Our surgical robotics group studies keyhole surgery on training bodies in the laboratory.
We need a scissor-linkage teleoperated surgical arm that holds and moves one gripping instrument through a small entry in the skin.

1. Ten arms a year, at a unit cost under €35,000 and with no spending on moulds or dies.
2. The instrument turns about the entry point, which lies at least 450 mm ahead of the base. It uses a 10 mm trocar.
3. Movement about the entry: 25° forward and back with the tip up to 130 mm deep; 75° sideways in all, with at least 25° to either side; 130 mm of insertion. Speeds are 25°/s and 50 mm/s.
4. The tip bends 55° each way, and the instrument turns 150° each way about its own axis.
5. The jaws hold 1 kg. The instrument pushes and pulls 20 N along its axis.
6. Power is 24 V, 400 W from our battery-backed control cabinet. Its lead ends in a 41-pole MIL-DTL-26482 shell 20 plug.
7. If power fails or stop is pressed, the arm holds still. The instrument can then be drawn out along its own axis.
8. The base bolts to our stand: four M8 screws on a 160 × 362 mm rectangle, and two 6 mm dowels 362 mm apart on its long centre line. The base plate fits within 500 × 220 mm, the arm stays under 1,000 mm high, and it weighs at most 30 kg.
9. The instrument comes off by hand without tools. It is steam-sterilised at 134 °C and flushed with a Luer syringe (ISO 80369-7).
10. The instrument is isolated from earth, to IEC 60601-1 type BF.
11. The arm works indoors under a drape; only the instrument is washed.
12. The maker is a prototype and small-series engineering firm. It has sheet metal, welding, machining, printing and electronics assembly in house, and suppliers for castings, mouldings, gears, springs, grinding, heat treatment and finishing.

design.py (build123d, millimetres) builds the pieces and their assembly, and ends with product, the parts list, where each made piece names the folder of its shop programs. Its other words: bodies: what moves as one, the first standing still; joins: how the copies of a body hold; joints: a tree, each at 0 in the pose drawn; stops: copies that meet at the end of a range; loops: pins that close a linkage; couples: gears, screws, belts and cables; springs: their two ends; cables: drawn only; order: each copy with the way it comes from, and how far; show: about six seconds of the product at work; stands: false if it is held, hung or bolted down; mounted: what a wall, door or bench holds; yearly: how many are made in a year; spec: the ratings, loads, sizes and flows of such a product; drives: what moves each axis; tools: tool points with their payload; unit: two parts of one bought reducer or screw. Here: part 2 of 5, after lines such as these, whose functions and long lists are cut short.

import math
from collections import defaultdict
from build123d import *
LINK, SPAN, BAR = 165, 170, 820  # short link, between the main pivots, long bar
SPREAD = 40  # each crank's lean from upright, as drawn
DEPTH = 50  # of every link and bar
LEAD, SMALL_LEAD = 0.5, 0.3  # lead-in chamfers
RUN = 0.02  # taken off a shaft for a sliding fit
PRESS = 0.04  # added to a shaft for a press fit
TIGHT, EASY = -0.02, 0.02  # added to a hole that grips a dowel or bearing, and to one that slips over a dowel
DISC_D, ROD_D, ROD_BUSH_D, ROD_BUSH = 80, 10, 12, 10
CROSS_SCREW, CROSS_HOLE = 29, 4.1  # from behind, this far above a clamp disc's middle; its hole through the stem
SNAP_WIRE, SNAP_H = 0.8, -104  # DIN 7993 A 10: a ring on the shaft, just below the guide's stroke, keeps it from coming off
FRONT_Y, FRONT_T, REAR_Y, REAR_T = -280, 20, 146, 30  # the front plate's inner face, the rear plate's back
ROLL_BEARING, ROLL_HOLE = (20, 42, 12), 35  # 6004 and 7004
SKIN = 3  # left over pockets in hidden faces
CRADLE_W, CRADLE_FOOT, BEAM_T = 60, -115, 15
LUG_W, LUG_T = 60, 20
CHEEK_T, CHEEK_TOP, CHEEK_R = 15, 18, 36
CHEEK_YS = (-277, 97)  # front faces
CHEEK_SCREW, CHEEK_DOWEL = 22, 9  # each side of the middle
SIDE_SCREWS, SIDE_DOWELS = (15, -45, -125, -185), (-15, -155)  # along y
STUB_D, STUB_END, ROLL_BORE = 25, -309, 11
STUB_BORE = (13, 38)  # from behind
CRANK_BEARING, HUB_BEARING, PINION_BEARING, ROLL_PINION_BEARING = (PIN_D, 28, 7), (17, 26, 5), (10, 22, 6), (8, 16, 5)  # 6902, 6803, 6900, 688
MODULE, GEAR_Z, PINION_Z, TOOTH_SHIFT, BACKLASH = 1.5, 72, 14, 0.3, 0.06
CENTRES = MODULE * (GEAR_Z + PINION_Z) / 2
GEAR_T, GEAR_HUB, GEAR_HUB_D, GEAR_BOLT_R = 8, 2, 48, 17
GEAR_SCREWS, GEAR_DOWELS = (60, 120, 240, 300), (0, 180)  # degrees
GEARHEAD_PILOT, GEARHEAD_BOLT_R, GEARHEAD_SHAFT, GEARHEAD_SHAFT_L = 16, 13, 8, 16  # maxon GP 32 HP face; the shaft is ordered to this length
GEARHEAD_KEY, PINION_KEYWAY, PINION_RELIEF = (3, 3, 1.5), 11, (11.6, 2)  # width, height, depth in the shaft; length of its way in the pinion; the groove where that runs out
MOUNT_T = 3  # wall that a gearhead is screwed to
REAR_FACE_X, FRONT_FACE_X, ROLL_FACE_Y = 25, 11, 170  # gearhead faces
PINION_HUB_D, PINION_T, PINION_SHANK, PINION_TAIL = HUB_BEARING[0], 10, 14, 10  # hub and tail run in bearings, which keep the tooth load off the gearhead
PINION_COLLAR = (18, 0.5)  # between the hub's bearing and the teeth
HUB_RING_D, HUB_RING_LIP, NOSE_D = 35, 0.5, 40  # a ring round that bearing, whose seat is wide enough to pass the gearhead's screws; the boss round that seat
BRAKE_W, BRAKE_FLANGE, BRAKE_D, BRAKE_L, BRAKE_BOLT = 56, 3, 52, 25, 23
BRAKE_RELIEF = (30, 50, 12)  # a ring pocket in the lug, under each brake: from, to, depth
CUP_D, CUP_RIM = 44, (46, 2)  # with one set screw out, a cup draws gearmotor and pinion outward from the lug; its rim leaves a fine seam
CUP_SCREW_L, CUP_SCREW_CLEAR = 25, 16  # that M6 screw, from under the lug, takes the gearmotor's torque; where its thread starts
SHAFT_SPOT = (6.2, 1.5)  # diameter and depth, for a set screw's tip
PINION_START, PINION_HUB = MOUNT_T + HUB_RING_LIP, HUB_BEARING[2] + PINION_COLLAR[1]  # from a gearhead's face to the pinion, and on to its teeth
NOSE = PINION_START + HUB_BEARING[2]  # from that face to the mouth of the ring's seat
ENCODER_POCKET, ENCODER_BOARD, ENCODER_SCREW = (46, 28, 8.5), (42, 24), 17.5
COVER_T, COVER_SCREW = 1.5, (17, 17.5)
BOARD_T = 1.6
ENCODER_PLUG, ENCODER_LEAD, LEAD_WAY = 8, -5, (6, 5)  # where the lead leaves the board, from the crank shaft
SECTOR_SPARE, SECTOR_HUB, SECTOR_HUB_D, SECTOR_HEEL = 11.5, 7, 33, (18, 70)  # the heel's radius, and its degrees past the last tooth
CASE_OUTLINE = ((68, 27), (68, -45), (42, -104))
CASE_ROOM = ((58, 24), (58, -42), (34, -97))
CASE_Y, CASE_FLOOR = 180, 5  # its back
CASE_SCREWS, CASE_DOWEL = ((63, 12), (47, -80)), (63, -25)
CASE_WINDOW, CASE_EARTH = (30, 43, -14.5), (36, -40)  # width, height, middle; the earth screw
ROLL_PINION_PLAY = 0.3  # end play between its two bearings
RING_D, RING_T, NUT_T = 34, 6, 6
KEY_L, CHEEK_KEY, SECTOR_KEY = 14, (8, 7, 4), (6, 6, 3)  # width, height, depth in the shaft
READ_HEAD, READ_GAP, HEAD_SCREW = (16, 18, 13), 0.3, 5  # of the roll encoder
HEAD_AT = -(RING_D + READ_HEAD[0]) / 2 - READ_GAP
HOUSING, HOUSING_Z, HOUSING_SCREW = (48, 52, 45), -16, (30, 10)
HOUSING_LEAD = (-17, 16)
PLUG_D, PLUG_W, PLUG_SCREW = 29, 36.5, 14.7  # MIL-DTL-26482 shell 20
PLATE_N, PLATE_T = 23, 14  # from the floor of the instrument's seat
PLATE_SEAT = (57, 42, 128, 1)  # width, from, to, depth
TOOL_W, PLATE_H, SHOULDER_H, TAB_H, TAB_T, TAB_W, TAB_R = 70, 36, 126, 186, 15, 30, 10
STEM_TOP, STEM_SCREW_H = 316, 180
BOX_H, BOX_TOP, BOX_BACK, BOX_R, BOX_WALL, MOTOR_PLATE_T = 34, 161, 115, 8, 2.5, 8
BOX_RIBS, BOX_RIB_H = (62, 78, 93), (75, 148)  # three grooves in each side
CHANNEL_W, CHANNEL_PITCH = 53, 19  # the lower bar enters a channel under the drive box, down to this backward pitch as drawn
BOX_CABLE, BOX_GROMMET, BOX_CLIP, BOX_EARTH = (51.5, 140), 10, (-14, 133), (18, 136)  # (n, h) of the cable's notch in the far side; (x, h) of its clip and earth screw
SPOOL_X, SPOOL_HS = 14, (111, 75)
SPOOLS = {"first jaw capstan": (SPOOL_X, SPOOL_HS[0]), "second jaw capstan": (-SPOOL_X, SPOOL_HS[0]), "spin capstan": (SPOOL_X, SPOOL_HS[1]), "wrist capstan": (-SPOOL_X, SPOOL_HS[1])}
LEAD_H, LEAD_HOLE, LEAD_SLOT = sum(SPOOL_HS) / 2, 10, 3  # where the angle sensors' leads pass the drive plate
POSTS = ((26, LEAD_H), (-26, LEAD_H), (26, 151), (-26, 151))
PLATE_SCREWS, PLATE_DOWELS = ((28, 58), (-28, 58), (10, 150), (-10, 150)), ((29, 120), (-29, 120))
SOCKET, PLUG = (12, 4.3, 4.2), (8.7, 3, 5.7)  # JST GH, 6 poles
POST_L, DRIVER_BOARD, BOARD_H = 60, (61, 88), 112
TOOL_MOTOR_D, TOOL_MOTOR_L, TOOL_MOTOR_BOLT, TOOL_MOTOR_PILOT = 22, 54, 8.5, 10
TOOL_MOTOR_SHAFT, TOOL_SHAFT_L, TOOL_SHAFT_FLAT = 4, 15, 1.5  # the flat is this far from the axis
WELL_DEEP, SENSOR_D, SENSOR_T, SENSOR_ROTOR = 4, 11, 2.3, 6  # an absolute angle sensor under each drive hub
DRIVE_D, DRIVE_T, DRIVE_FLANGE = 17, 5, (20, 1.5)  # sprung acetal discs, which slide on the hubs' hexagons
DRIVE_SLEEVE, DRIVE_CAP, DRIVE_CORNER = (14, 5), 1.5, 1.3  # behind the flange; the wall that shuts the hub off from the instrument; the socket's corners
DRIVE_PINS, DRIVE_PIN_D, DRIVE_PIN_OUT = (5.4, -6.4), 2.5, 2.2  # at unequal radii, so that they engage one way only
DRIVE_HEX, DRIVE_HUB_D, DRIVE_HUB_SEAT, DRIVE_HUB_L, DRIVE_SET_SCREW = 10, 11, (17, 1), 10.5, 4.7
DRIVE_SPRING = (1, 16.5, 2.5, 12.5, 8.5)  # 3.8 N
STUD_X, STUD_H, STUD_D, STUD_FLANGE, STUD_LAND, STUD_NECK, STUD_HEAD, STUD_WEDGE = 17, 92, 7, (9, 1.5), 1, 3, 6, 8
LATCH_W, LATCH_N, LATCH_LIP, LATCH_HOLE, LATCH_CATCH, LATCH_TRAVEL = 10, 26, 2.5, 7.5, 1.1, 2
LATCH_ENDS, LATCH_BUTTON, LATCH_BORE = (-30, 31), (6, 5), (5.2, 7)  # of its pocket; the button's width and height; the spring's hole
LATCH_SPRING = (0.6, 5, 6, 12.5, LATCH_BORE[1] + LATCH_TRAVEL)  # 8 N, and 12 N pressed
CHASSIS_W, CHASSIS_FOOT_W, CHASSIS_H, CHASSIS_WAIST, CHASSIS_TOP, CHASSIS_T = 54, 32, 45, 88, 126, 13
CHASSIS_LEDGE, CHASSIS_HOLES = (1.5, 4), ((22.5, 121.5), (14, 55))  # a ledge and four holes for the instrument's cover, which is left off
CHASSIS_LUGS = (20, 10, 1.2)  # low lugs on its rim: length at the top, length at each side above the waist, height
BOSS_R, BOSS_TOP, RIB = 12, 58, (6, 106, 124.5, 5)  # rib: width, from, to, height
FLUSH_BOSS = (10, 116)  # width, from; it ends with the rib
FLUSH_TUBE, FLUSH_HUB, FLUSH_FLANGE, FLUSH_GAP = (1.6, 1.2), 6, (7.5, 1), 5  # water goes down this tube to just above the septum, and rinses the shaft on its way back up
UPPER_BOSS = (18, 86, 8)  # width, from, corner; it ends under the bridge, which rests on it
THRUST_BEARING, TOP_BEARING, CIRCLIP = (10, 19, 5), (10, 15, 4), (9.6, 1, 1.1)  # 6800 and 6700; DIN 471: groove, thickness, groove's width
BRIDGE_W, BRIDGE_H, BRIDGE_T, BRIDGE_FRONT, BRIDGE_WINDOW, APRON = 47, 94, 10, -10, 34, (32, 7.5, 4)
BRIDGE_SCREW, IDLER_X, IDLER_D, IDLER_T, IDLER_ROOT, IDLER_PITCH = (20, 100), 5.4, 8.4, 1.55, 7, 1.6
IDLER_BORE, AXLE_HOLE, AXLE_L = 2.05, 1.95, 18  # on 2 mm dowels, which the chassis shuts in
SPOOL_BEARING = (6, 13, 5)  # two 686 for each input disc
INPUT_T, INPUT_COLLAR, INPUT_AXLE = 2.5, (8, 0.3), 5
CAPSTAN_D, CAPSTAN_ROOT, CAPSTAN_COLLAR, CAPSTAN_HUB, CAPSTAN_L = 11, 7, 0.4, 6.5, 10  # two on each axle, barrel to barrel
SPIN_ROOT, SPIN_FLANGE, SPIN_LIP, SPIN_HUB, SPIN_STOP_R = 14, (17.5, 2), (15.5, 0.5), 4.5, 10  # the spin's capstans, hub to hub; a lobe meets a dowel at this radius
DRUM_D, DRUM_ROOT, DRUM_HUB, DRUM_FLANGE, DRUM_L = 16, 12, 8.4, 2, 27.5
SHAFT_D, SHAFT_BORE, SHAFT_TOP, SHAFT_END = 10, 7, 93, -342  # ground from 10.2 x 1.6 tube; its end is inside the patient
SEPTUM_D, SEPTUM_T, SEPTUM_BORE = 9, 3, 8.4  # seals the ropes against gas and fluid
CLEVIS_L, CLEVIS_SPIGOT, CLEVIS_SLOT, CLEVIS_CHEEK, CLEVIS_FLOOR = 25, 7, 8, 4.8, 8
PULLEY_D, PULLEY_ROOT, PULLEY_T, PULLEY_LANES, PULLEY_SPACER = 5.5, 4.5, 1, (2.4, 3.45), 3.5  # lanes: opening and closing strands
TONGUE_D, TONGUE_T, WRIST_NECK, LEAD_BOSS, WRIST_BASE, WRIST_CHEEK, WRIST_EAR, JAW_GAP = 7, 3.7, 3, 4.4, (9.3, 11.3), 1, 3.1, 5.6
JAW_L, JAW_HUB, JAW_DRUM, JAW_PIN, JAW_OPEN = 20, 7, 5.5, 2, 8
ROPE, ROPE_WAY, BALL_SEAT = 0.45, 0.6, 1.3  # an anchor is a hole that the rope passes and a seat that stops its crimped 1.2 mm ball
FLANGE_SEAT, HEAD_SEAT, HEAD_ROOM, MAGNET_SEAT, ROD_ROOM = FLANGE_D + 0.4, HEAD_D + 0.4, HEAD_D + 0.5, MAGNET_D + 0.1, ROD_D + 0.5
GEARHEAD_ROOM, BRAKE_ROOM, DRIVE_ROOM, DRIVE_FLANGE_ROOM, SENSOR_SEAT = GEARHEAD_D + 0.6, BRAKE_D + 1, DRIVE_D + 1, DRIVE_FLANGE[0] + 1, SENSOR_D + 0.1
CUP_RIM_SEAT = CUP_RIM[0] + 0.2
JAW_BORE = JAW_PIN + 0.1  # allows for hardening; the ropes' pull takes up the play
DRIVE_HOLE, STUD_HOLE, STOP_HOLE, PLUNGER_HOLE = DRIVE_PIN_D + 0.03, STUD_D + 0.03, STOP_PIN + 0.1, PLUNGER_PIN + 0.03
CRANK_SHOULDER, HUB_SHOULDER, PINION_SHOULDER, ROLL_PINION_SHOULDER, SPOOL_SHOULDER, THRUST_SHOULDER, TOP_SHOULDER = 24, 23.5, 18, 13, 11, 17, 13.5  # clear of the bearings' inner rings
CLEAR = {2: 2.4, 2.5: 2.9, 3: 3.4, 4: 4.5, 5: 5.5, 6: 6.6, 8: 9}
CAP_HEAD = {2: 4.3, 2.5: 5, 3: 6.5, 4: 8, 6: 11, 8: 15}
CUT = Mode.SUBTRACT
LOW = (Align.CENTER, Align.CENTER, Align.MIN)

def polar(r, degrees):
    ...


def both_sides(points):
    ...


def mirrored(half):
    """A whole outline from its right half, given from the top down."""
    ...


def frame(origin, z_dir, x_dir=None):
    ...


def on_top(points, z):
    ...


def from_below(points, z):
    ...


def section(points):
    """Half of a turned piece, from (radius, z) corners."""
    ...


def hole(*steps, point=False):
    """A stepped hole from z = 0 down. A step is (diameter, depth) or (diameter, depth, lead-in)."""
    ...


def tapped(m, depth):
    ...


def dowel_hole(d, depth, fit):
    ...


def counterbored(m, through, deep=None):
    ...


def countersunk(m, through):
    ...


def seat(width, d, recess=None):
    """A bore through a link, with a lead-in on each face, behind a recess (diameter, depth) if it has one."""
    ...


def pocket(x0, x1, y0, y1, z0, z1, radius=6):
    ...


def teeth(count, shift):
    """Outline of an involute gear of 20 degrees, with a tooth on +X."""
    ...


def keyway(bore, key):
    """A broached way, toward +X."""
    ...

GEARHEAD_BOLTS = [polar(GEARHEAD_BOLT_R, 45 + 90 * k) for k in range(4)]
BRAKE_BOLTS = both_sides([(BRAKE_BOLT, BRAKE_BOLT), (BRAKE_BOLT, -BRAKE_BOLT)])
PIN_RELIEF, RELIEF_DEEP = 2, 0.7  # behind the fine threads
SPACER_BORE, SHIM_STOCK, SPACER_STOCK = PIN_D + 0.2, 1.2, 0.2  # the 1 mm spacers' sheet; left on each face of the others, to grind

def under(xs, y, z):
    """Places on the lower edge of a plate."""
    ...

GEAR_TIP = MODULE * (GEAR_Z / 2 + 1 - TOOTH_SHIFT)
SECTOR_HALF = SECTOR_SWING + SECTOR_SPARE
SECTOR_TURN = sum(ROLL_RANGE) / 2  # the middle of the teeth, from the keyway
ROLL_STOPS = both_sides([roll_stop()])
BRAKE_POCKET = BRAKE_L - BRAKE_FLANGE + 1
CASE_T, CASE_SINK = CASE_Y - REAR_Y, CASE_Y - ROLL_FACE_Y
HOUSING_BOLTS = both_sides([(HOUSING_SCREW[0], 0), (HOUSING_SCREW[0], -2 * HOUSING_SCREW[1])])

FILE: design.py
def make_gear_case():
    """Its back, in which the gearhead is sunk, is at z = 0; the open side is at the top."""
    with BuildPart() as case:
        with BuildSketch() as outline:
            Polygon(*mirrored(CASE_OUTLINE), align=None)
            fillet(outline.vertices(), 8)
        extrude(amount=CASE_T)
        with BuildSketch(Plane.XY.offset(CASE_FLOOR)) as room:
            Polygon(*mirrored(CASE_ROOM), align=None)
            fillet(room.vertices(), 8)
        extrude(amount=CASE_T, mode=CUT)
        with BuildSketch(), Locations((0, CASE_WINDOW[2])):
            RectangleRounded(*CASE_WINDOW[:2], 8)
        extrude(amount=CASE_FLOOR, mode=CUT)
        with BuildSketch(), Locations((0, -CENTRES)):
            Circle(NOSE_D / 2)
        extrude(amount=CASE_SINK + NOSE)
        with Locations((0, -CENTRES, CASE_SINK + NOSE)):
            add(hole((HUB_RING_D, NOSE - MOUNT_T, SMALL_LEAD), (GEARHEAD_PILOT, NOSE)), mode=CUT)
        with Locations(from_below([(0, -CENTRES)], 0)):
            add(hole((GEARHEAD_ROOM, CASE_SINK, SMALL_LEAD)), mode=CUT)
        with Locations(on_top([(x, y - CENTRES) for x, y in GEARHEAD_BOLTS], CASE_SINK + MOUNT_T)):
            add(countersunk(3, MOUNT_T), mode=CUT)
        with Locations(from_below(both_sides(CASE_SCREWS), 0)):
            add(counterbored(4, CASE_T, CASE_T - 8), mode=CUT)
        with Locations(on_top(both_sides([CASE_DOWEL]), CASE_T)):
            add(dowel_hole(4, 9, EASY), mode=CUT)
        with Locations(from_below([(HEAD_AT, HEAD_SCREW), (HEAD_AT, -HEAD_SCREW)], 0)):
            add(countersunk(3, CASE_FLOOR), mode=CUT)
        with Locations(on_top([*((x, y + HOUSING_Z) for x, y in HOUSING_BOLTS), CASE_EARTH], CASE_FLOOR)):
            add(hole((3, CASE_FLOOR)), mode=CUT)
        with Locations(on_top(ROLL_STOPS, CASE_FLOOR)):
            add(hole((STOP_HOLE, CASE_FLOOR, LEAD)), mode=CUT)
    return case.part


PLUG_BOLTS = both_sides([(PLUG_SCREW, PLUG_SCREW), (PLUG_SCREW, -PLUG_SCREW)])


def make_connector_housing():
    """It stands on z = 0 and carries the connector on top."""
    w, h, length = HOUSING
    with BuildPart() as housing:
        with BuildSketch():
            RectangleRounded(w, h, 6)
        extrude(amount=length)
        with BuildSketch(), Locations((0, -HOUSING_SCREW[1])):
            RectangleRounded(2 * HOUSING_SCREW[0] + 10, 2 * HOUSING_SCREW[1] + 10, 4)
        extrude(amount=4)
        add(pocket(-w / 2 + 2.5, w / 2 - 2.5, -h / 2 + 2.5, h / 2 - 2.5, 0, length - 8, 3.5), mode=CUT)
        with Locations((0, 0, length)):
            add(hole((PLUG_D + 0.6, 8, LEAD)), mode=CUT)
            with Locations(PLUG_BOLTS):
                add(hole((2.3, 8)), mode=CUT)
        with Locations(on_top(HOUSING_BOLTS, 4)):
            add(hole((3.6, 4)), mode=CUT)
        with Locations(frame((w / 2, *HOUSING_LEAD), (1, 0, 0))):  # the roll motor's lead
            add(hole((5, 4)), mode=CUT)
    return housing.part


ROLL_SEAT = REAR_Y - 2 * ROLL_BEARING[2] - CHEEK_YS[1]  # stations along the roll shaft, from the cheek's front
ROLL_SECTOR = REAR_Y - CHEEK_YS[1]
ROLL_NUT = ROLL_SECTOR + SECTOR_HUB + GEAR_T + RING_T
ROLL_LENGTH = ROLL_NUT + NUT_T + 1
# Middle, shaft, key and length of each keyseat; the sector's key is square-ended, so its seat is longer
ROLL_KEYS = ((CHEEK_T / 2 + 0.3, STUB_D, CHEEK_KEY, KEY_L), (ROLL_SECTOR + (SECTOR_HUB + GEAR_T) / 2, ROLL_BEARING[0], SECTOR_KEY, KEY_L + SECTOR_KEY[0]))


def make_roll_shaft():
    """Hollow for the cables; its end has an M20 x 1 thread for a KM4 locknut"""
    s, r, b, end = (STUB_D + PRESS) / 2, (ROLL_BEARING[0] - RUN / 2) / 2, ROLL_BORE / 2, ROLL_LENGTH
    with BuildPart() as shaft:
        revolve(section([(b + 1, 0), (s - LEAD, 0), (s, LEAD), (s, CHEEK_T), (14, CHEEK_T), (14, ROLL_SEAT), (r, ROLL_SEAT), (r, ROLL_NUT - PIN_RELIEF), (r - RELIEF_DEEP, ROLL_NUT - PIN_RELIEF),
                         (r - RELIEF_DEEP, ROLL_NUT), (r, ROLL_NUT), (r, end - RELIEF_DEEP), (r - RELIEF_DEEP, end), (b + 1, end), (b, end - 1), (b, 1)]), Axis.Z)
        for z, d, (width, _, deep), length in ROLL_KEYS:
            with BuildSketch(Plane((d / 2 - deep, 0, z), x_dir=(0, 0, 1), z_dir=(1, 0, 0))):
                SlotOverall(length, width)
            extrude(amount=5, mode=CUT)
        with Locations(frame((0, s, CHEEK_T / 2), (0, 1, 0))):
            add(hole(SHAFT_SPOT), mode=CUT)
    return shaft.part


def make_front_stub():
    s, r = (STUB_D + PRESS) / 2, (ROLL_BEARING[0] + RUN / 2) / 2
    shoulder, end = CHEEK_YS[0] + CHEEK_T - FRONT_Y, CHEEK_YS[0] + CHEEK_T - STUB_END
    with BuildPart() as stub:
        revolve(section([(0, 0), (s - LEAD, 0), (s, LEAD), (s, CHEEK_T), (14, CHEEK_T), (14, shoulder), (r, shoulder), (r, end - LEAD), (r - LEAD, end), (0, end)]), Axis.Z)
        with Locations(from_below([(0, 0)], 0)):
            add(hole(STUB_BORE, point=True), mode=CUT)
    return stub.part


def sector_outline(radius):
    with BuildSketch() as fan:
        with BuildLine():
            ends = [polar(radius, -SECTOR_TURN + side * SECTOR_HALF) for side in (-1, 1)]
            heels = [polar(SECTOR_HEEL[0], -SECTOR_TURN + side * (SECTOR_HALF + SECTOR_HEEL[1])) for side in (-1, 1)]
            ThreePointArc(ends[0], polar(radius, -SECTOR_TURN), ends[1])
            Line(ends[1], heels[1])
            ThreePointArc(heels[1], polar(SECTOR_HEEL[0], 180 - SECTOR_TURN), heels[0])
            Line(heels[0], ends[0])
        make_face()
    return fan.sketch


SECTOR_HOLES = (16, 35, (-32, 0, 32))  # diameter, radius, degrees from the middle of the teeth


def sector_blank():
    with BuildPart() as blank:
        extrude(sector_outline(GEAR_TIP), GEAR_T, (0, 0, 1))
        with BuildSketch():
            Circle(SECTOR_HUB_D / 2)
        extrude(amount=-SECTOR_HUB)
        with Locations(from_below([(0, 0)], -SECTOR_HUB)):
            add(hole((ROLL_BEARING[0], SECTOR_HUB + GEAR_T, LEAD)), mode=CUT)
        with Locations(on_top([polar(SECTOR_HOLES[1], angle - SECTOR_TURN) for angle in SECTOR_HOLES[2]], GEAR_T)):
            Hole(SECTOR_HOLES[0] / 2, GEAR_T)
    return blank.part


def make_roll_sector():
    """Its keyway, on +X, points down at the pinion as drawn"""
    with BuildPart() as sector:
        add(sector_blank())
        extrude(teeth(GEAR_Z, -TOOTH_SHIFT), 2 * GEAR_T, both=True, mode=Mode.INTERSECT)
        extrude(keyway(ROLL_BEARING[0], SECTOR_KEY), 2 * GEAR_T, both=True, mode=CUT)
    return sector.part


# ---------------------------------------------------------------- cradle
BEAM_TOP = CRADLE_FOOT + BEAM_T
BEAM_YS = (CHEEK_YS[0], CHEEK_YS[1] + CHEEK_T)
BEAM_CLIPS = ((-7, -100), (7, -80), (-7, 25), (7, 62))
BEAM_POCKETS = ((-257, -193, BEAM_T - SKIN), (-149, -131, BEAM_T - SKIN), (-119, -51, 4), (-39, -21, BEAM_T - SKIN), (-9, 9, BEAM_T - SKIN), (21, 92, 4))  # underside: from, to, depth


def make_cradle_beam():
    middles = [y + CHEEK_T / 2 for y in CHEEK_YS]
    with BuildPart() as beam:
        with Locations((0, sum(BEAM_YS) / 2)):
            Box(CRADLE_W, BEAM_YS[1] - BEAM_YS[0], BEAM_T, align=LOW)
        with Locations(from_below(both_sides([(CHEEK_SCREW, y) for y in middles]), 0)):
            add(counterbored(6, BEAM_T), mode=CUT)
        with Locations(on_top(both_sides([(CHEEK_DOWEL, y) for y in middles]), BEAM_T)):
            add(dowel_hole(6, 10, TIGHT), mode=CUT)
        with Locations([frame((CRADLE_W / 2, y, BEAM_T / 2), (1, 0, 0)) for y in SIDE_SCREWS]):
            add(hole((CLEAR[6], CRADLE_W)), mode=CUT)
        with Locations([frame((0, y, BEAM_T / 2), (1, 0, 0)) for y in SIDE_DOWELS]):
            add(seat(CRADLE_W, 6 + TIGHT), mode=CUT)
        with Locations(on_top(BEAM_CLIPS, BEAM_T)):
            add(tapped(3, 7), mode=CUT)
        for start, end, deep in BEAM_POCKETS:
            add(pocket(-CRADLE_W / 2 + 6, CRADLE_W / 2 - 6, start, end, 0, deep, 8.5), mode=CUT)
    return beam.part


def make_cradle_cheek():
    """The roll axis is Z; Y is up."""
    with BuildPart() as cheek:
        with BuildSketch():
            with Locations((0, CHEEK_TOP - CHEEK_R)):
                Circle(CHEEK_R)
            with Locations((0, (BEAM_TOP + CHEEK_TOP - CHEEK_R) / 2)):
                Rectangle(2 * CHEEK_R, CHEEK_TOP - CHEEK_R - BEAM_TOP)
            Rectangle(CRADLE_W, 3 * BEAM_TOP * -1, mode=Mode.INTERSECT)
        extrude(amount=CHEEK_T)
        add(Pos(0, 0, CHEEK_T / 2) * seat(CHEEK_T, STUB_D), mode=CUT)
        extrude(Rot(0, 0, -90) * keyway(STUB_D, CHEEK_KEY), CHEEK_T, mode=CUT)
        with Locations(frame((-CRADLE_W / 2, 0, CHEEK_T / 2), (-1, 0, 0))):  # set screw on the shaft or stub
            add(hole((CLEAR[6], 5), (6, CRADLE_W / 2)), mode=CUT)
        with Locations(under((-CHEEK_SCREW, CHEEK_SCREW), BEAM_TOP, CHEEK_T / 2)):
            add(tapped(6, 14), mode=CUT)
        with Locations(under((-CHEEK_DOWEL, CHEEK_DOWEL), BEAM_TOP, CHEEK_T / 2)):
            add(dowel_hole(6, 11, EASY), mode=CUT)
        add(pocket(-CRADLE_W / 2 + 7, CRADLE_W / 2 - 7, BEAM_TOP + 22, -22, 0, CHEEK_T - SKIN, 8), mode=CUT)  # toward the end plate
    return cheek.part


LUG_XS = (0, -SPAN)
SIDE_Y = CRADLE_FOOT + BEAM_T / 2


def side_plate():
    """Two lugs on a strip. X runs along the roll axis, Y is up."""
    with BuildPart() as plate:
        with BuildSketch() as outline:
            with Locations((-SPAN / 2, SIDE_Y)):
                Rectangle(SPAN + LUG_W, BEAM_T)
            with Locations([(x, 0) for x in LUG_XS]):
                Circle(LUG_W / 2)
                Rectangle(LUG_W, -CRADLE_FOOT, align=(Align.CENTER, Align.MAX))
            fillet([v for v in outline.vertices() if abs(v.Y - BEAM_TOP) < 0.01 and -SPAN < v.X < 0], 4.5)
        extrude(amount=LUG_T)
    return plate.part


def make_motor_plate():
    """The cradle's near side; its inner face is at z = 0."""
    with BuildPart() as plate:
        add(side_plate())
        with Locations(from_below([(x, 0) for x in LUG_XS], 0)):
            add(hole((CRANK_BEARING[1] + TIGHT, CRANK_BEARING[2], LEAD), (CRANK_SHOULDER, CRANK_BEARING[2] + 1), (HEAD_ROOM, LUG_T)), mode=CUT)
        with Locations(on_top([(x, -CENTRES) for x in LUG_XS], LUG_T)):
            add(hole((CUP_RIM_SEAT, CUP_RIM[1]), (CUP_D, LUG_T, SMALL_LEAD)), mode=CUT)
        with Locations(under(LUG_XS, CRADLE_FOOT, LUG_T / 2)):
            add(hole((CLEAR[6], CUP_SCREW_CLEAR), (6, -CRADLE_FOOT - CENTRES)), mode=CUT)
        with Locations(from_below([(x, SIDE_Y) for x in SIDE_SCREWS], 0)):
            add(tapped(6, 15), mode=CUT)
        with Locations(from_below([(x, SIDE_Y) for x in SIDE_DOWELS], 0)):
            add(dowel_hole(6, 11, EASY), mode=CUT)
    return plate.part


COVER_BOLTS = [(COVER_SCREW[0], COVER_SCREW[1]), (-COVER_SCREW[0], -COVER_SCREW[1])]


def make_brake_plate():
    """The cradle's far side; its outer face is at z = 0."""
    w, h, deep = ENCODER_POCKET
    with BuildPart() as plate:
        add(side_plate())
        for x in LUG_XS:
            add(Pos(x, 0, LUG_T) * hole((CRANK_BEARING[1] + TIGHT, CRANK_BEARING[2], LEAD), (CRANK_SHOULDER, LUG_T)), mode=CUT)
            add(Pos(x, -CENTRES, LUG_T) * hole((PINION_BEARING[1] + TIGHT, PINION_BEARING[2], LEAD), (PINION_SHOULDER, LUG_T)), mode=CUT)
            add(pocket(x - w / 2, x + w / 2, -h / 2, h / 2, 0, deep, 4), mode=CUT)
            with BuildSketch(), Locations((x, -CENTRES)):
                Circle(BRAKE_RELIEF[1] / 2)
                Circle(BRAKE_RELIEF[0] / 2, mode=CUT)
            extrude(amount=BRAKE_RELIEF[2], mode=CUT)
            add(pocket(x, x + LUG_W, ENCODER_LEAD - LEAD_WAY[0] / 2, ENCODER_LEAD + LEAD_WAY[0] / 2, 0, LEAD_WAY[1], 2.4), mode=CUT)  # way for the encoder's lead
            with Locations(from_below([(x + side * ENCODER_SCREW, 0) for side in (1, -1)], deep)):
                add(tapped(2.5, 6), mode=CUT)
            with Locations(from_below([(x + u, v) for u, v in COVER_BOLTS], 0)):
                add(tapped(3, 7), mode=CUT)
            with Locations(from_below([(x + u, v - CENTRES) for u, v in BRAKE_BOLTS], 0)):
                add(tapped(4, 10), mode=CUT)
        with Locations(from_below([(x, SIDE_Y) for x in SIDE_SCREWS], 0)):
            add(counterbored(6, LUG_T, 8), mode=CUT)
        with Locations(on_top([(x, SIDE_Y) for x in SIDE_DOWELS], LUG_T)):
            add(dowel_hole(6, 11, EASY), mode=CUT)
    return plate.part


def make_encoder_cover():
    with BuildPart() as cover:
        with BuildSketch():
            Circle(LUG_W / 2 - 0.5)
            Rectangle(LUG_W, 2 * COVER_SCREW[1] + 9, mode=Mode.INTERSECT)
            with Locations(COVER_BOLTS):
                Circle(CLEAR[3] / 2, mode=CUT)
        extrude(amount=COVER_T)
    return cover.part


def make_encoder_board():
    with BuildPart() as board:
        with BuildSketch():
            RectangleRounded(*ENCODER_BOARD, 3)
            with GridLocations(2 * ENCODER_SCREW, 0, 2, 1):
                Circle(2.7 / 2, mode=CUT)
        extrude(amount=BOARD_T)
    return board.part


CUP_SKIRTS = {"Motor cup": CRADLE_W / 2 + LUG_T - FRONT_FACE_X, "Short motor cup": CRADLE_W / 2 + LUG_T - REAR_FACE_X}


def motor_cup(skirt):
    """The gearhead's face is at z = 0; the rim lies flush in the lug's outer face, at -skirt. The set screw's spot is on -X."""
    r, b, s, p, c = (CUP_D - RUN) / 2, GEARHEAD_ROOM / 2, HUB_RING_D / 2, GEARHEAD_PILOT / 2, SMALL_LEAD
    rim, shoulder, n, step = CUP_RIM[0] / 2, CUP_RIM[1] - skirt, NOSE_D / 2, LUG_T - skirt
    with BuildPart() as cup:
        revolve(section([(p, 0), (p, MOUNT_T), (s, MOUNT_T), (s, NOSE - c), (s + c, NOSE), (n - LEAD, NOSE), (n, NOSE - LEAD), (n, step), (r - LEAD, step), (r, step - LEAD),
                         (r, shoulder), (rim, shoulder), (rim, -skirt), (b + c, -skirt), (b, c - skirt), (b, 0)]), Axis.Z)
        with Locations(on_top(GEARHEAD_BOLTS, MOUNT_T)):
            add(countersunk(3, MOUNT_T), mode=CUT)
        with Locations(frame((-CUP_D / 2, 0, LUG_T / 2 - skirt), (-1, 0, 0))):
            add(hole(SHAFT_SPOT), mode=CUT)
    return cup.part


def make_motor_cup():
    return motor_cup(CUP_SKIRTS["Motor cup"])


def make_short_motor_cup():
    return motor_cup(CUP_SKIRTS["Short motor cup"])


def make_bearing_ring():
    """Pressed in over the gearhead's screws, lip first, which closes its bore by 0.01; a puller takes it out by that lip. The thin bearing slips in, with retaining compound."""
    r, s, lip, top, c = (HUB_RING_D + PRESS) / 2, (HUB_BEARING[1] + EASY) / 2, HUB_SHOULDER / 2, NOSE - MOUNT_T, SMALL_LEAD
    with BuildPart() as housing:
        revolve(section([(lip, 0), (r - LEAD, 0), (r, LEAD), (r, top), (s + c, top), (s, top - c), (s, HUB_RING_LIP), (lip, HUB_RING_LIP)]), Axis.Z)
    return housing.part


GEAR_WEB = (25, 47, 3)  # from and to radius, thickness


def make_crank_gear():
    """Its hub, at z = 0, lies on the crank's cheek. The two dowels locate it, and the shaft passes clear."""
    top = GEAR_HUB + GEAR_T
    with BuildPart() as gear:
        extrude(Pos(0, 0, GEAR_HUB) * teeth(GEAR_Z, -TOOTH_SHIFT), GEAR_T, (0, 0, 1))
        Cylinder(GEAR_HUB_D / 2, GEAR_HUB, align=LOW)
        with BuildSketch(Plane.XY.offset(top)):
            Circle(GEAR_WEB[1])
            Circle(GEAR_WEB[0], mode=CUT)
        extrude(amount=GEAR_WEB[2] - GEAR_T, mode=CUT)
        add(Pos(0, 0, top / 2) * seat(top, SPACER_BORE), mode=CUT)
        for d, angles in ((4, GEAR_SCREWS), (4 + TIGHT, GEAR_DOWELS)):
            with Locations(on_top([polar(GEAR_BOLT_R, a) for a in angles], top)):
                Hole(d / 2, top)
    return gear.part


PINION_BORE = GEARHEAD_SHAFT_L - PINION_START
PINION_TIP = MODULE * (PINION_Z / 2 + 1 + TOOTH_SHIFT)
PINION_FLAT = 4  # from the axis to the brake hub's flat


def pinion(shank, tail, flat, journal=0):
    """Hub, teeth, shank and tail along Z. Its keyway, on +X, takes the gearhead's key."""
    h, s, t, j = (PINION_HUB_D - RUN / 2) / 2, PINION_SHANK / 2, (PINION_TAIL - RUN / 2) / 2, (ROLL_PINION_BEARING[0] - RUN / 2) / 2
    end = [(t, tail), (j, tail), (j, tail + journal - LEAD), (j - LEAD, tail + journal)] if journal else [(t, tail - LEAD), (t - LEAD, tail)]
    k, top = PINION_COLLAR[0] / 2, PINION_HUB + PINION_T
    with BuildPart() as shaft:
        revolve(section([(0, 0), (h - LEAD, 0), (h, LEAD), (h, HUB_BEARING[2]), (k, HUB_BEARING[2]), (k, top), (s + LEAD, top), (s, top + LEAD), (s, shank), (t, shank), *end, (0, tail + journal)]), Axis.Z)
        extrude(Pos(0, 0, PINION_HUB) * teeth(PINION_Z, TOOTH_SHIFT), PINION_T, (0, 0, 1))
        with Locations(from_below([(0, 0)], 0)):
            add(dowel_hole(GEARHEAD_SHAFT, PINION_BORE + 0.5, 0), mode=CUT)
        extrude(keyway(GEARHEAD_SHAFT, GEARHEAD_KEY), PINION_KEYWAY, mode=CUT)
        with Locations((0, 0, PINION_KEYWAY)):
            Cylinder(PINION_RELIEF[0] / 2, PINION_RELIEF[1], align=LOW, mode=CUT)
        with Locations((PINION_FLAT, 0, flat)):
            Box(t, 2 * t, tail - flat, align=(Align.MIN, Align.CENTER, Align.MIN), mode=CUT)
    return shaft.part


def crank_pinion_sizes(face):
    shank = face - PINION_START + CRADLE_W / 2
    return shank, shank + LUG_T + BRAKE_L - 2, shank + LUG_T - 2


ROLL_PINION_START = ROLL_FACE_Y - PINION_START
ROLL_PINION_SIZES = (PINION_HUB + PINION_T + 1, ROLL_PINION_START - REAR_Y + BRAKE_POCKET - ROLL_PINION_PLAY, PINION_HUB + PINION_T + 2, ROLL_PINION_BEARING[2])


def make_front_pinion():
    return pinion(*crank_pinion_sizes(FRONT_FACE_X))


def make_rear_pinion():
    return pinion(*crank_pinion_sizes(REAR_FACE_X))


def make_roll_pinion():
    return pinion(*ROLL_PINION_SIZES)


# ---------------------------------------------------------------- tool: X across, Y up the tool, Z forward
PLATE_BACK = PLATE_N + PLATE_T
BOX_FRONT = PLATE_BACK + MOTOR_PLATE_T
BOX_MIDDLE = (BOX_H + BOX_TOP) / 2
CHASSIS_N = PLATE_N - CHASSIS_T
INPUT_N = PLATE_N + INPUT_COLLAR[1] + INPUT_T  # the input disc's back, on which the drive disc presses
DRIVE_STEP_N = INPUT_N + DRIVE_T - DRIVE_FLANGE[1] - 0.3  # stops the drive disc when there is no instrument
DRIVE_HUB_N = INPUT_N + DRIVE_T + DRIVE_SPRING[4] + DRIVE_HUB_SEAT[1]  # its back
PLUG_N = BOX_FRONT + POST_L - 1 - PLUG[2]  # back of the plugs on the driver board
STUDS = both_sides([(STUD_X, STUD_H)])
PLATE_POCKETS = ((19, 127, 143), (22, 44, 61))  # in its back: half width, from, to


def channel(n):
    """Height of the channel's ceiling."""
    pitch = math.radians(CHANNEL_PITCH)
    return round(DEPTH / 2 / math.cos(pitch) + n * math.tan(pitch), 1)


def channel_notch(back, front):
    return pocket(-CHANNEL_W / 2, CHANNEL_W / 2, 0, channel(back) + 0.5, -back, -front, 3.5)

def make_tool_plate():
    """Of laminate, which insulates the instrument from the earthed arm. The tool's axis is the Y axis."""
    w, low, high, deep = PLATE_SEAT
    with BuildPart() as plate:
        with BuildSketch(Plane.XY.offset(-PLATE_BACK)):
            Polygon(*mirrored([(TAB_W / 2, TAB_H), (TOOL_W / 2, SHOULDER_H), (TOOL_W / 2, PLATE_H)]), align=None)
        extrude(amount=PLATE_T + deep)
        with BuildSketch(Plane.XZ.offset(-TAB_H)):
            Circle(TAB_R)
            with Locations((0, -PLATE_N / 2)):
                Rectangle(2 * TAB_R, PLATE_N)
        extrude(amount=TAB_T)
        add(pocket(-w / 2, w / 2, low, high, -PLATE_N, 0, 3.5), mode=CUT)
        with Locations(frame((0, TAB_H, 0), (0, 1, 0))):
            add(hole((ROD_D + TIGHT, TAB_T - 2, SMALL_LEAD), (ROD_D - 0.2, TAB_T)), mode=CUT)
        with Locations(from_below([(0, STEM_SCREW_H)], -PLATE_BACK)):  # a screw across the stem
            add(hole((CLEAR[4], PLATE_N - 4), (4, PLATE_BACK)), mode=CUT)
        with Locations(from_below(SPOOLS.values(), -PLATE_BACK)):
            add(hole((DRIVE_FLANGE_ROOM, PLATE_BACK - DRIVE_STEP_N), (DRIVE_ROOM, PLATE_T)), mode=CUT)
        with Locations(on_top(STUDS, -PLATE_N)):
            add(hole((STUD_HOLE, PLATE_T, SMALL_LEAD)), mode=CUT)
        add(pocket(*LATCH_ENDS, STUD_H - LATCH_W / 2, STUD_H + LATCH_W / 2, -PLATE_BACK, -LATCH_N, 2.5), mode=CUT)
        add(pocket(-TOOL_W, 0, STUD_H - LATCH_BUTTON[0] / 2, STUD_H + LATCH_BUTTON[0] / 2, -PLATE_BACK, -LATCH_N, 1), mode=CUT)
        with Locations(from_below(PLATE_SCREWS, -PLATE_BACK)):
            add(tapped(4, 9), mode=CUT)
        with Locations(from_below(PLATE_DOWELS, -PLATE_BACK)):
            add(dowel_hole(3, 6, TIGHT), mode=CUT)
        add(channel_notch(PLATE_BACK, PLATE_N + 4), mode=CUT)
        for half, start, end in PLATE_POCKETS:
            add(pocket(-half, half, start, end, -PLATE_BACK, -PLATE_N - SKIN), mode=CUT)
    return plate.part


LATCH_T, LATCH_PLAY = PLATE_BACK - LATCH_N - 0.1, 0.1
LATCH_OFFSET = LATCH_HOLE / 2 - STUD_HEAD / 2 + LATCH_CATCH  # of its holes from the studs, when it is shut
LATCH_END = LATCH_ENDS[1] - LATCH_TRAVEL


def make_latch_slide():
    """Shut, with its front at z = 0. The edge of each hole wedges under a stud's head, and has 0.4 of travel left to take up play."""
    tail, button = LATCH_ENDS[0] + 0.4, -TOOL_W / 2 - LATCH_BUTTON[1]
    with BuildPart() as slide:
        with BuildSketch():
            with Locations(((tail + LATCH_END) / 2, 0)):
                RectangleRounded(LATCH_END - tail, LATCH_W - LATCH_PLAY, 2.6)
            with Locations((button / 2, 0)):
                RectangleRounded(-button, LATCH_BUTTON[0] - 2 * LATCH_PLAY, 1.5)
            with Locations([(x - LATCH_OFFSET, 0) for x, _ in STUDS]):
                Circle(LATCH_HOLE / 2, mode=CUT)
        extrude(amount=-LATCH_T)
        with BuildSketch(Plane.XY.offset(-LATCH_LIP)), Locations((LATCH_TRAVEL / 2 - LATCH_OFFSET, 0)):
            SlotCenterToCenter(2 * STUD_X + LATCH_TRAVEL, LATCH_HOLE)
        extrude(amount=-LATCH_T, mode=CUT)
        with Locations(frame((LATCH_END, 0, -LATCH_T / 2), (1, 0, 0))):
            add(hole(LATCH_BORE), mode=CUT)
    return slide.part


STUD_SLOPE = math.tan(math.radians(STUD_WEDGE))
STUD_SHOULDER, STUD_RIM = CHASSIS_T + STUD_LAND + 1.2, LATCH_N + LATCH_LIP - CHASSIS_N + LATCH_CATCH * STUD_SLOPE
STUD_THROAT, STUD_L = STUD_RIM - (STUD_HEAD - STUD_NECK) / 2 * STUD_SLOPE, math.ceil(STUD_RIM + 4)


def make_latch_stud():
    """Pressed through the chassis. A short land behind a taper locates the instrument without jamming; the nose pushes the latch open."""
    f, p, r, n, h, t = STUD_FLANGE[0] / 2, (STUD_D + PRESS / 2) / 2, (STUD_D - RUN / 2) / 2, STUD_NECK / 2, STUD_HEAD / 2, STUD_FLANGE[1]
    with BuildPart() as stud:
        revolve(section([(0, 0), (f, 0), (f, t), (p, t), (p, CHASSIS_T - 1), (r, CHASSIS_T - 0.5), (r, CHASSIS_T + STUD_LAND), (h, STUD_SHOULDER), (n, STUD_SHOULDER), (n, STUD_THROAT),
                         (h, STUD_RIM), (h, STUD_L - 3.5), (1, STUD_L), (0, STUD_L)]), Axis.Z)
    return stud.part


RISE = 2 * LINK * math.cos(math.radians(SPREAD))  # height of a diamond
STEM_FOOT, STEM_FLAT, STEM_FLAT_L = TAB_H - TAB_T + 2, 0.5, 8
STEM_FLAT_AT = round(RISE) - STEM_FOOT
STEM_HOLES = (STEM_SCREW_H - STEM_FOOT, round(RISE, 1) + CROSS_SCREW - STEM_FOOT)


def make_stem():
    """Cut from ground shafting. The tool hangs on a screw through each cross hole; a set screw on the flat takes up the play in the upper head."""
    r, length = ROD_D / 2, STEM_TOP - STEM_FOOT
    with BuildPart() as stem:
        revolve(section([(0, 0), (r - LEAD, 0), (r, LEAD), (r, length - 1), (r - 1, length), (0, length)]), Axis.Z)
        with Locations((-ROD_D + STEM_FLAT, 0, STEM_FLAT_AT)):
            Box(ROD_D, ROD_D, STEM_FLAT_L, mode=CUT)
        with Locations([(0, 0, z) for z in STEM_HOLES]):
            Cylinder(CROSS_HOLE / 2, 2 * ROD_D, rotation=(90, 0, 0), mode=CUT)
    return stem.part


TOOL_MOTOR_BOLTS = both_sides([(TOOL_MOTOR_BOLT, 0)])
WELL_FLOOR = MOTOR_PLATE_T - WELL_DEEP
SENSOR_FLOOR = WELL_FLOOR - SENSOR_T


def make_drive_plate():
    """Carries the four tool motors on its back, at z = 0."""
    with BuildPart() as plate:
        with BuildSketch(), Locations((0, BOX_MIDDLE)):
            RectangleRounded(TOOL_W, BOX_TOP - BOX_H, BOX_R)
        extrude(amount=MOTOR_PLATE_T)
        add(Pos(0, 0, BOX_FRONT) * channel_notch(BOX_FRONT, PLATE_BACK), mode=CUT)
        with Locations(on_top(SPOOLS.values(), MOTOR_PLATE_T)):
            add(hole((TOOL_MOTOR_D, WELL_DEEP), (SENSOR_SEAT, WELL_DEEP + SENSOR_T), (TOOL_MOTOR_PILOT, MOTOR_PLATE_T)), mode=CUT)
        with Locations(on_top([(x + u, h + v) for x, h in SPOOLS.values() for u, v in TOOL_MOTOR_BOLTS], WELL_FLOOR)):
            add(counterbored(2, WELL_FLOOR, 2.2), mode=CUT)
        with BuildSketch(Plane.XY.offset(SENSOR_FLOOR)), Locations(both_sides([(SPOOL_X, LEAD_H)])):
            Rectangle(LEAD_SLOT, SPOOL_HS[0] - SPOOL_HS[1])
        extrude(amount=MOTOR_PLATE_T, mode=CUT)
        with Locations(on_top(both_sides([(SPOOL_X, LEAD_H)]), MOTOR_PLATE_T)):
            add(hole((LEAD_HOLE, MOTOR_PLATE_T)), mode=CUT)
        with Locations(from_below(PLATE_SCREWS, 0)):
            add(countersunk(4, MOTOR_PLATE_T), mode=CUT)
        with Locations(from_below([*POSTS, BOX_CLIP, BOX_EARTH], 0)):
            add(hole((3, MOTOR_PLATE_T)), mode=CUT)
        with Locations(on_top(PLATE_DOWELS, MOTOR_PLATE_T)):
            add(hole((3 + EASY, MOTOR_PLATE_T, SMALL_LEAD)), mode=CUT)
    return plate.part


def under_channel(width, rise=0):
    """What lies under the channel's ceiling, in the cover's place."""
    with BuildPart() as wedge:
        with BuildSketch(Plane.YZ):
            Polygon(*((h, BOX_FRONT - n) for n, h in ((PLATE_BACK, 0), (PLATE_BACK, channel(PLATE_BACK) + rise), (BOX_BACK + 5, channel(BOX_BACK + 5) + rise), (BOX_BACK + 5, 0))), align=None)
        extrude(amount=width / 2, both=True)
    return wedge.part


def make_drive_cover():
    """Its rim is at z = 0, its back below."""
    deep, high = BOX_BACK - BOX_FRONT, BOX_TOP - BOX_H
    with BuildPart() as cover:
        with BuildSketch(), Locations((0, BOX_MIDDLE)):
            RectangleRounded(TOOL_W, high, BOX_R)
        extrude(amount=-deep)
        fillet(cover.edges().group_by(Axis.Z)[0], BOX_R - 2)
        add(under_channel(CHANNEL_W), mode=CUT)
        with BuildPart(mode=CUT) as room:
            add(pocket(-TOOL_W / 2 + BOX_WALL, TOOL_W / 2 - BOX_WALL, BOX_H + BOX_WALL, BOX_TOP - BOX_WALL, BOX_WALL - deep, 0, BOX_R - BOX_WALL))
            fillet(room.edges().group_by(Axis.Z)[0], BOX_R - 2 - BOX_WALL)
            add(under_channel(TOOL_W, BOX_WALL), mode=CUT)
        with BuildSketch(Plane.XY.offset(1 - deep + BOX_WALL / 2)), Locations(POSTS):
            Circle(3.7)
        extrude(amount=deep - POST_L - BOARD_T - 1 - BOX_WALL / 2)
        with BuildSketch(Plane.XY.offset(-deep + 3.5)), Locations(POSTS):
            Circle(CAP_HEAD[3] / 2 - 0.25)
        extrude(amount=-3.5, mode=CUT)
        with Locations(from_below(POSTS, -deep)):
            add(hole((3.6, deep - POST_L)), mode=CUT)
        for side in (1, -1):
            with BuildSketch(Plane.YZ.offset(side * TOOL_W / 2)), Locations([(sum(BOX_RIB_H) / 2, BOX_FRONT - n) for n in BOX_RIBS]):
                SlotOverall(BOX_RIB_H[1] - BOX_RIB_H[0], 4)
            extrude(amount=-side * 0.8, mode=CUT)
        with Locations(frame((-TOOL_W / 2, BOX_CABLE[1], BOX_FRONT - BOX_CABLE[0]), (-1, 0, 0))):
            add(hole((BOX_GROMMET, BOX_WALL + 1)), mode=CUT)
        with Locations((-TOOL_W / 2, BOX_CABLE[1], 0)):  # open to the rim, so that the cover leaves the cable behind
            Box(2 * BOX_WALL + 2, BOX_GROMMET - 1, 2 * (BOX_CABLE[0] - BOX_FRONT), mode=CUT)
    return cover.part


def make_driver_board():
    with BuildPart() as board:
        with BuildSketch():
            RectangleRounded(*DRIVER_BOARD, 4)
            with Locations([(x, h - BOARD_H) for x, h in POSTS]):
                Circle(3.2 / 2, mode=CUT)
        extrude(amount=BOARD_T)
    return board.part


def make_drive_hub():
    """Spring seat, and the hexagon that turns the drive disc, with a set screw on the motor shaft's flat."""
    b, r, (d, t), c = TOOL_MOTOR_SHAFT / 2, DRIVE_HUB_D / 2, DRIVE_HUB_SEAT, 0.8
    with BuildPart() as hub:
        revolve(section([(b + SMALL_LEAD, 0), (d / 2, 0), (d / 2, t), (r, t), (r, DRIVE_HUB_L - c), (r - c, DRIVE_HUB_L), (b, DRIVE_HUB_L), (b, SMALL_LEAD)]), Axis.Z)
        with BuildSketch(Plane.XY.offset(t)):
            Circle(d / 2)
            RegularPolygon((DRIVE_HEX - RUN) / 2, 6, major_radius=False, rotation=30, mode=CUT)
        extrude(amount=DRIVE_HUB_L, mode=CUT)
        with Locations(frame((r, 0, DRIVE_SET_SCREW), (1, 0, 0))):
            add(hole((3, r)), mode=CUT)
    return hub.part


DRIVE_PIN_PLACES = [(0, y) for y in DRIVE_PINS]


def drive_disc_blank(height):
    """The flange's back is at z = 0, and the sleeve below it."""
    r, (f, t), (s, length) = DRIVE_D / 2, DRIVE_FLANGE, DRIVE_SLEEVE
    with BuildPart() as blank:
        revolve(section([(0, -length), (s / 2 - SMALL_LEAD, -length), (s / 2, SMALL_LEAD - length), (s / 2, 0), (f / 2, 0), (f / 2, t), (r, t), (r, height), (0, height)]), Axis.Z)
    return blank.part


def make_drive_disc():
    """Two pins on its face turn the input disc. If they miss their holes, the disc gives way until the motor has turned them there."""
    with BuildPart() as disc:
        add(drive_disc_blank(DRIVE_T))
        with Locations(on_top(DRIVE_PIN_PLACES, DRIVE_T)):
            Cylinder((DRIVE_PIN_D - RUN) / 2, DRIVE_PIN_OUT, align=LOW)
        with BuildSketch(Plane.XY.offset(DRIVE_T - DRIVE_CAP)) as socket:
            RegularPolygon((DRIVE_HEX + 2 * EASY) / 2, 6, major_radius=False, rotation=30)
            fillet(socket.vertices(), DRIVE_CORNER)
        extrude(amount=-DRIVE_T - DRIVE_SLEEVE[1], mode=CUT)
    return disc.part


def make_spring(sizes):
    wire, d, _, _, length = sizes
    return sleeve(d - 2 * wire, d, length)


def make_drive_spring():
    return make_spring(DRIVE_SPRING)


def make_latch_spring():
    return make_spring(LATCH_SPRING)


# ---------------------------------------------------------------- instrument
INPUT_SHOULDER = INPUT_N - CHASSIS_N - 0.2
INPUT_L = INPUT_N + CAPSTAN_L


def make_input_disc():
    """Disc, journal and the capstans' axle. Its collar and the first capstan shut the bearings in between them"""
    d, k, j, a, c = DRIVE_D / 2, INPUT_COLLAR[0] / 2, (SPOOL_BEARING[0] - RUN / 2) / 2, (INPUT_AXLE - RUN) / 2, SMALL_LEAD
    collar = INPUT_T + INPUT_COLLAR[1]
    with BuildPart() as disc:
        revolve(section([(0, 0), (d - c, 0), (d, c), (d, INPUT_T), (k, INPUT_T), (k, collar), (j, collar), (j, INPUT_SHOULDER - c), (j - c, INPUT_SHOULDER), (a, INPUT_SHOULDER),
                         (a, INPUT_L - c), (a - c, INPUT_L), (0, INPUT_L)]), Axis.Z)
        with Locations(from_below(DRIVE_PIN_PLACES, 0)):
            add(hole((DRIVE_HOLE, INPUT_T, SMALL_LEAD)), mode=CUT)
    return disc.part


def anchor_at(root):
    return -(root + ROPE_WAY) / 2 - 0.05, 0


def anchor(seat_deep, length):
    return hole((BALL_SEAT, seat_deep), (ROPE_WAY, length))


def reel(outside, set_screw):
    """A capstan from its collar, at z = 0, with these (diameter, length) steps and an M3 set screw at this height."""
    b, corners, z = INPUT_AXLE / 2, [], 0
    for d, length in ((INPUT_COLLAR[0], CAPSTAN_COLLAR), *outside):
        corners += [(d / 2, z), (d / 2, z + length)]
        z += length
    with BuildPart() as part:
        revolve(section([(b + SMALL_LEAD, 0), *corners, (b, z), (b, SMALL_LEAD)]), Axis.Z)
        with Locations(frame((CAPSTAN_D / 2, 0, set_screw), (1, 0, 0))):
            add(hole((3, CAPSTAN_D / 2)), mode=CUT)
    return part.part


CAPSTAN_SCREW, SPIN_SCREW = CAPSTAN_COLLAR + CAPSTAN_HUB / 2, CAPSTAN_L - SPIN_HUB / 2


def make_capstan():
    """Winds one strand. The outer one of a pair is turned on the axle until the rope is taut, and then locked."""
    with BuildPart() as capstan:
        add(reel([(CAPSTAN_D, CAPSTAN_HUB), (CAPSTAN_ROOT, CAPSTAN_L - CAPSTAN_COLLAR - CAPSTAN_HUB)], CAPSTAN_SCREW))
        with Locations(from_below([anchor_at(CAPSTAN_ROOT)], 0)):
            add(anchor(CAPSTAN_HUB - 2, CAPSTAN_COLLAR + CAPSTAN_HUB), mode=CUT)
    return capstan.part


ROPE_CAPSTAN, ROPE_SPIN, ROPE_DRUM, ROPE_IDLER, ROPE_PULLEY, ROPE_WRIST, ROPE_JAW = (d / 2 + 0.25 for d in (CAPSTAN_ROOT, SPIN_ROOT, DRUM_ROOT, IDLER_ROOT, PULLEY_ROOT, TONGUE_D, JAW_DRUM))
SPIN_BARREL = CAPSTAN_L - CAPSTAN_COLLAR - SPIN_FLANGE[1] - SPIN_LIP[1] - SPIN_HUB
SPIN_LOBE_R = SPIN_STOP_R + 1
SPIN_LOBE = math.floor(180 * (1 - ROPE_DRUM / ROPE_SPIN) - math.degrees(math.asin(1 / SPIN_STOP_R)))  # half of its angle: it stops the spin just past half a turn


def make_spin_capstan():
    with BuildPart() as capstan:
        add(reel([SPIN_FLANGE, (SPIN_ROOT, SPIN_BARREL), SPIN_LIP, (CAPSTAN_D, SPIN_HUB)], SPIN_SCREW))
        with BuildSketch(Plane.XY.offset(CAPSTAN_COLLAR)):
            Polygon((0, 0), polar(2 * SPIN_LOBE_R, 90 - SPIN_LOBE), polar(2 * SPIN_LOBE_R, 90 + SPIN_LOBE), align=None)
            Circle(SPIN_LOBE_R, mode=Mode.INTERSECT)
            Circle(SPIN_ROOT / 2, mode=CUT)
        extrude(amount=SPIN_FLANGE[1])
        with Locations(from_below([anchor_at(SPIN_ROOT)], CAPSTAN_COLLAR)):
            add(anchor(SPIN_FLANGE[1] - 0.8, SPIN_FLANGE[1]), mode=CUT)
    return capstan.part


def make_spin_drum():
    """One strand is anchored in its hub and one in its flange."""
    b, r, root, c, top = SHAFT_D / 2, DRUM_D / 2, DRUM_ROOT / 2, SMALL_LEAD, DRUM_L - DRUM_FLANGE
    with BuildPart() as drum:
        revolve(section([(b + c, 0), (r - c, 0), (r, c), (r, DRUM_HUB), (root, DRUM_HUB), (root, top), (r, top), (r, DRUM_L), (b, DRUM_L), (b, c)]), Axis.Z)
        with Locations(frame((r, 0, DRUM_HUB / 2), (1, 0, 0))):
            add(hole((3, r)), mode=CUT)
        with Locations(from_below([anchor_at(DRUM_ROOT)], 0)):
            add(anchor(DRUM_HUB - 2, DRUM_HUB), mode=CUT)
        with Locations(on_top([anchor_at(DRUM_ROOT)], DRUM_L)):
            add(anchor(DRUM_FLANGE - 0.8, DRUM_FLANGE), mode=CUT)
    return drum.part


BRIDGE_Y = BRIDGE_H + BRIDGE_T / 2
SPIN_STOP = (SPOOL_X, SPOOL_HS[1] - SPIN_STOP_R)
SPIN_STOP_DEEP = 8 - CAPSTAN_COLLAR - SPIN_FLANGE[1]


def make_chassis():
    """The instrument's frame; the tool's axis is the Y axis. Its two bosses hold the shaft's bearings, 40 apart."""
    (wide, low, corner), (top_lug, side_lug, high) = UPPER_BOSS, CHASSIS_LUGS
    with BuildPart() as chassis:
        for ledge, thickness in ((0, CHASSIS_T - CHASSIS_LEDGE[1]), (CHASSIS_LEDGE[0], CHASSIS_T)):
            with BuildSketch(Plane.XY.offset(-PLATE_N)) as outline:
                Polygon(*mirrored([(CHASSIS_W / 2 - ledge, CHASSIS_TOP - ledge), (CHASSIS_W / 2 - ledge, CHASSIS_WAIST), (CHASSIS_FOOT_W / 2 - ledge, CHASSIS_H)]), align=None)
                fillet(outline.vertices(), 2)
            extrude(amount=thickness)
        with BuildSketch(Plane.XY.offset(-PLATE_N)):
            with Locations((0, CHASSIS_TOP)):
                Trapezoid(top_lug, high, 18, align=(Align.CENTER, Align.MIN))
            with Locations([Location((side * CHASSIS_W / 2, CHASSIS_WAIST + 1 + side_lug / 2), -90 * side) for side in (1, -1)]):
                Trapezoid(side_lug, high, 18, align=(Align.CENTER, Align.MIN))
        extrude(amount=CHASSIS_T - CHASSIS_LEDGE[1])
        with BuildSketch(Plane.XZ.offset(-BOSS_TOP)):
            Circle(BOSS_R)
            with Locations((0, -CHASSIS_N / 2)):
                Rectangle(2 * BOSS_R, CHASSIS_N)
        extrude(amount=BOSS_TOP - CHASSIS_H)
        with BuildSketch(Plane.XZ.offset(-BRIDGE_H)) as boss:
            with Locations((0, -CHASSIS_N)):
                Rectangle(wide, CHASSIS_N + wide / 2, align=(Align.CENTER, Align.MIN))
            fillet(boss.vertices().group_by(Axis.Y)[-1], corner)
        extrude(amount=BRIDGE_H - low)
        with BuildSketch(Plane.XY.offset(-CHASSIS_N)):
            Polygon(*mirrored([(FLUSH_BOSS[0] / 2, RIB[2]), (FLUSH_BOSS[0] / 2, FLUSH_BOSS[1]), (RIB[0] / 2, RIB[1] + 3), (RIB[0] / 2, RIB[1])]), align=None)
        extrude(amount=RIB[3])
        with BuildSketch(Plane.XZ.offset(-RIB[2])):
            Circle(FLUSH_BOSS[0] / 2)
            with Locations((0, -CHASSIS_N / 2)):
                Rectangle(FLUSH_BOSS[0], CHASSIS_N)
        extrude(amount=RIB[2] - FLUSH_BOSS[1])
        with Locations(frame((0, RIB[2], 0), (0, 1, 0))):
            add(hole((FLUSH_HUB + TIGHT, RIB[2] - FLUSH_BOSS[1], SMALL_LEAD)), mode=CUT)
        for h, top, (_, d, w), shoulder in ((CHASSIS_H, BOSS_TOP, THRUST_BEARING, THRUST_SHOULDER), (low, BRIDGE_H, TOP_BEARING, TOP_SHOULDER)):
            with Locations(frame((0, h, 0), (0, -1, 0))):
                add(hole((d + TIGHT / 2, w, SMALL_LEAD), (shoulder, top - h)), mode=CUT)
        with Locations([*from_below(SPOOLS.values(), -PLATE_N), *on_top(SPOOLS.values(), -CHASSIS_N)]):
            add(hole((SPOOL_BEARING[1] + TIGHT / 2, SPOOL_BEARING[2], SMALL_LEAD), (SPOOL_SHOULDER, CHASSIS_T / 2 + 1)), mode=CUT)
        with Locations(from_below(both_sides([BRIDGE_SCREW]), -PLATE_N)):
            add(counterbored(2.5, CHASSIS_T), mode=CUT)
        with Locations(on_top(STUDS, -CHASSIS_N)):
            add(hole((STUD_FLANGE[0] + 0.2, STUD_FLANGE[1]), (STUD_D, CHASSIS_T, SMALL_LEAD)), mode=CUT)
        with Locations(on_top([SPIN_STOP], -CHASSIS_N)):
            add(dowel_hole(2, SPIN_STOP_DEEP, TIGHT), mode=CUT)
        with Locations(on_top(both_sides(CHASSIS_HOLES), -CHASSIS_N)):
            add(hole((3, CHASSIS_T)), mode=CUT)
    return chassis.part


IDLER_LANES = {1: (-0.5, 0.5), -1: (-1.5, -0.5, 0.5, 1.5)}  # on the near and the far axle, in pitches; the outer two carry the wrist's rope


def make_idler_bridge():
    """Of PEEK, as it bears the ropes' pull in the autoclave too."""
    with BuildPart() as bridge:
        with BuildSketch(Plane.XZ.offset(-BRIDGE_H - BRIDGE_T)) as plan:
            with Locations((0, -(CHASSIS_N + BRIDGE_FRONT) / 2)):
                Rectangle(BRIDGE_W, CHASSIS_N - BRIDGE_FRONT)
            fillet(plan.vertices().group_by(Axis.Y)[-1], 2)
            for side, lanes in IDLER_LANES.items():
                with Locations((side * (BRIDGE_WINDOW / 4 - 0.5 - side / 2), 0)):
                    RectangleRounded(BRIDGE_WINDOW / 2 + 1 + side, len(lanes) * IDLER_PITCH + 0.1, 1.3, mode=CUT)
        extrude(amount=BRIDGE_T)
        with Locations((0, BRIDGE_H - APRON[1] / 2, -CHASSIS_N)):
            Box(*APRON, align=LOW)
            Box(UPPER_BOSS[0] + 0.4, *APRON[1:], align=LOW, mode=CUT)
        with Locations(from_below(both_sides([(IDLER_X, BRIDGE_Y)]), -CHASSIS_N)):
            add(hole((AXLE_HOLE, AXLE_L), point=True), mode=CUT)
        with Locations(from_below(both_sides([BRIDGE_SCREW]), -CHASSIS_N)):
            add(tapped(2.5, 8), mode=CUT)
    return bridge.part


def sheave(bore, d, root, thickness, groove):
    r, b, t, g = d / 2, bore / 2, thickness / 2, groove / 2
    with BuildPart() as wheel:
        revolve(section([(b, -t), (r, -t), (r, -g), (root / 2, -g), (root / 2, g), (r, g), (r, t), (b, t)]), Axis.Z)
    return wheel.part


IDLER_GROOVE, PULLEY_GROOVE = 0.8, 0.5


def make_idler():
    return sheave(IDLER_BORE, IDLER_D, IDLER_ROOT, IDLER_T, IDLER_GROOVE)


def make_wrist_pulley():
    """Hardened, so that it runs dry on its soft rivet without galling; its bore, like a jaw's, is too small to grind"""
    return sheave(JAW_BORE, PULLEY_D, PULLEY_ROOT, PULLEY_T, PULLEY_GROOVE)


def make_pulley_spacer():
    return sleeve(IDLER_BORE, PULLEY_SPACER, TONGUE_T)


SHAFT_L = SHAFT_TOP - SHAFT_END
SEPTUM_H = SHAFT_END + CLEVIS_SPIGOT + SEPTUM_T  # its top
FLUSH_END = SEPTUM_H + FLUSH_GAP
CIRCLIP_HS = (CHASSIS_H - CIRCLIP[1], CHASSIS_H + THRUST_BEARING[2])
SHAFT_GROOVES = (CHASSIS_H - CIRCLIP[2] - SHAFT_END, CIRCLIP_HS[1] - SHAFT_END)
SNAP_GROOVE, SNAP_Z = SHAFT_D - SNAP_WIRE, SNAP_H - SHAFT_END
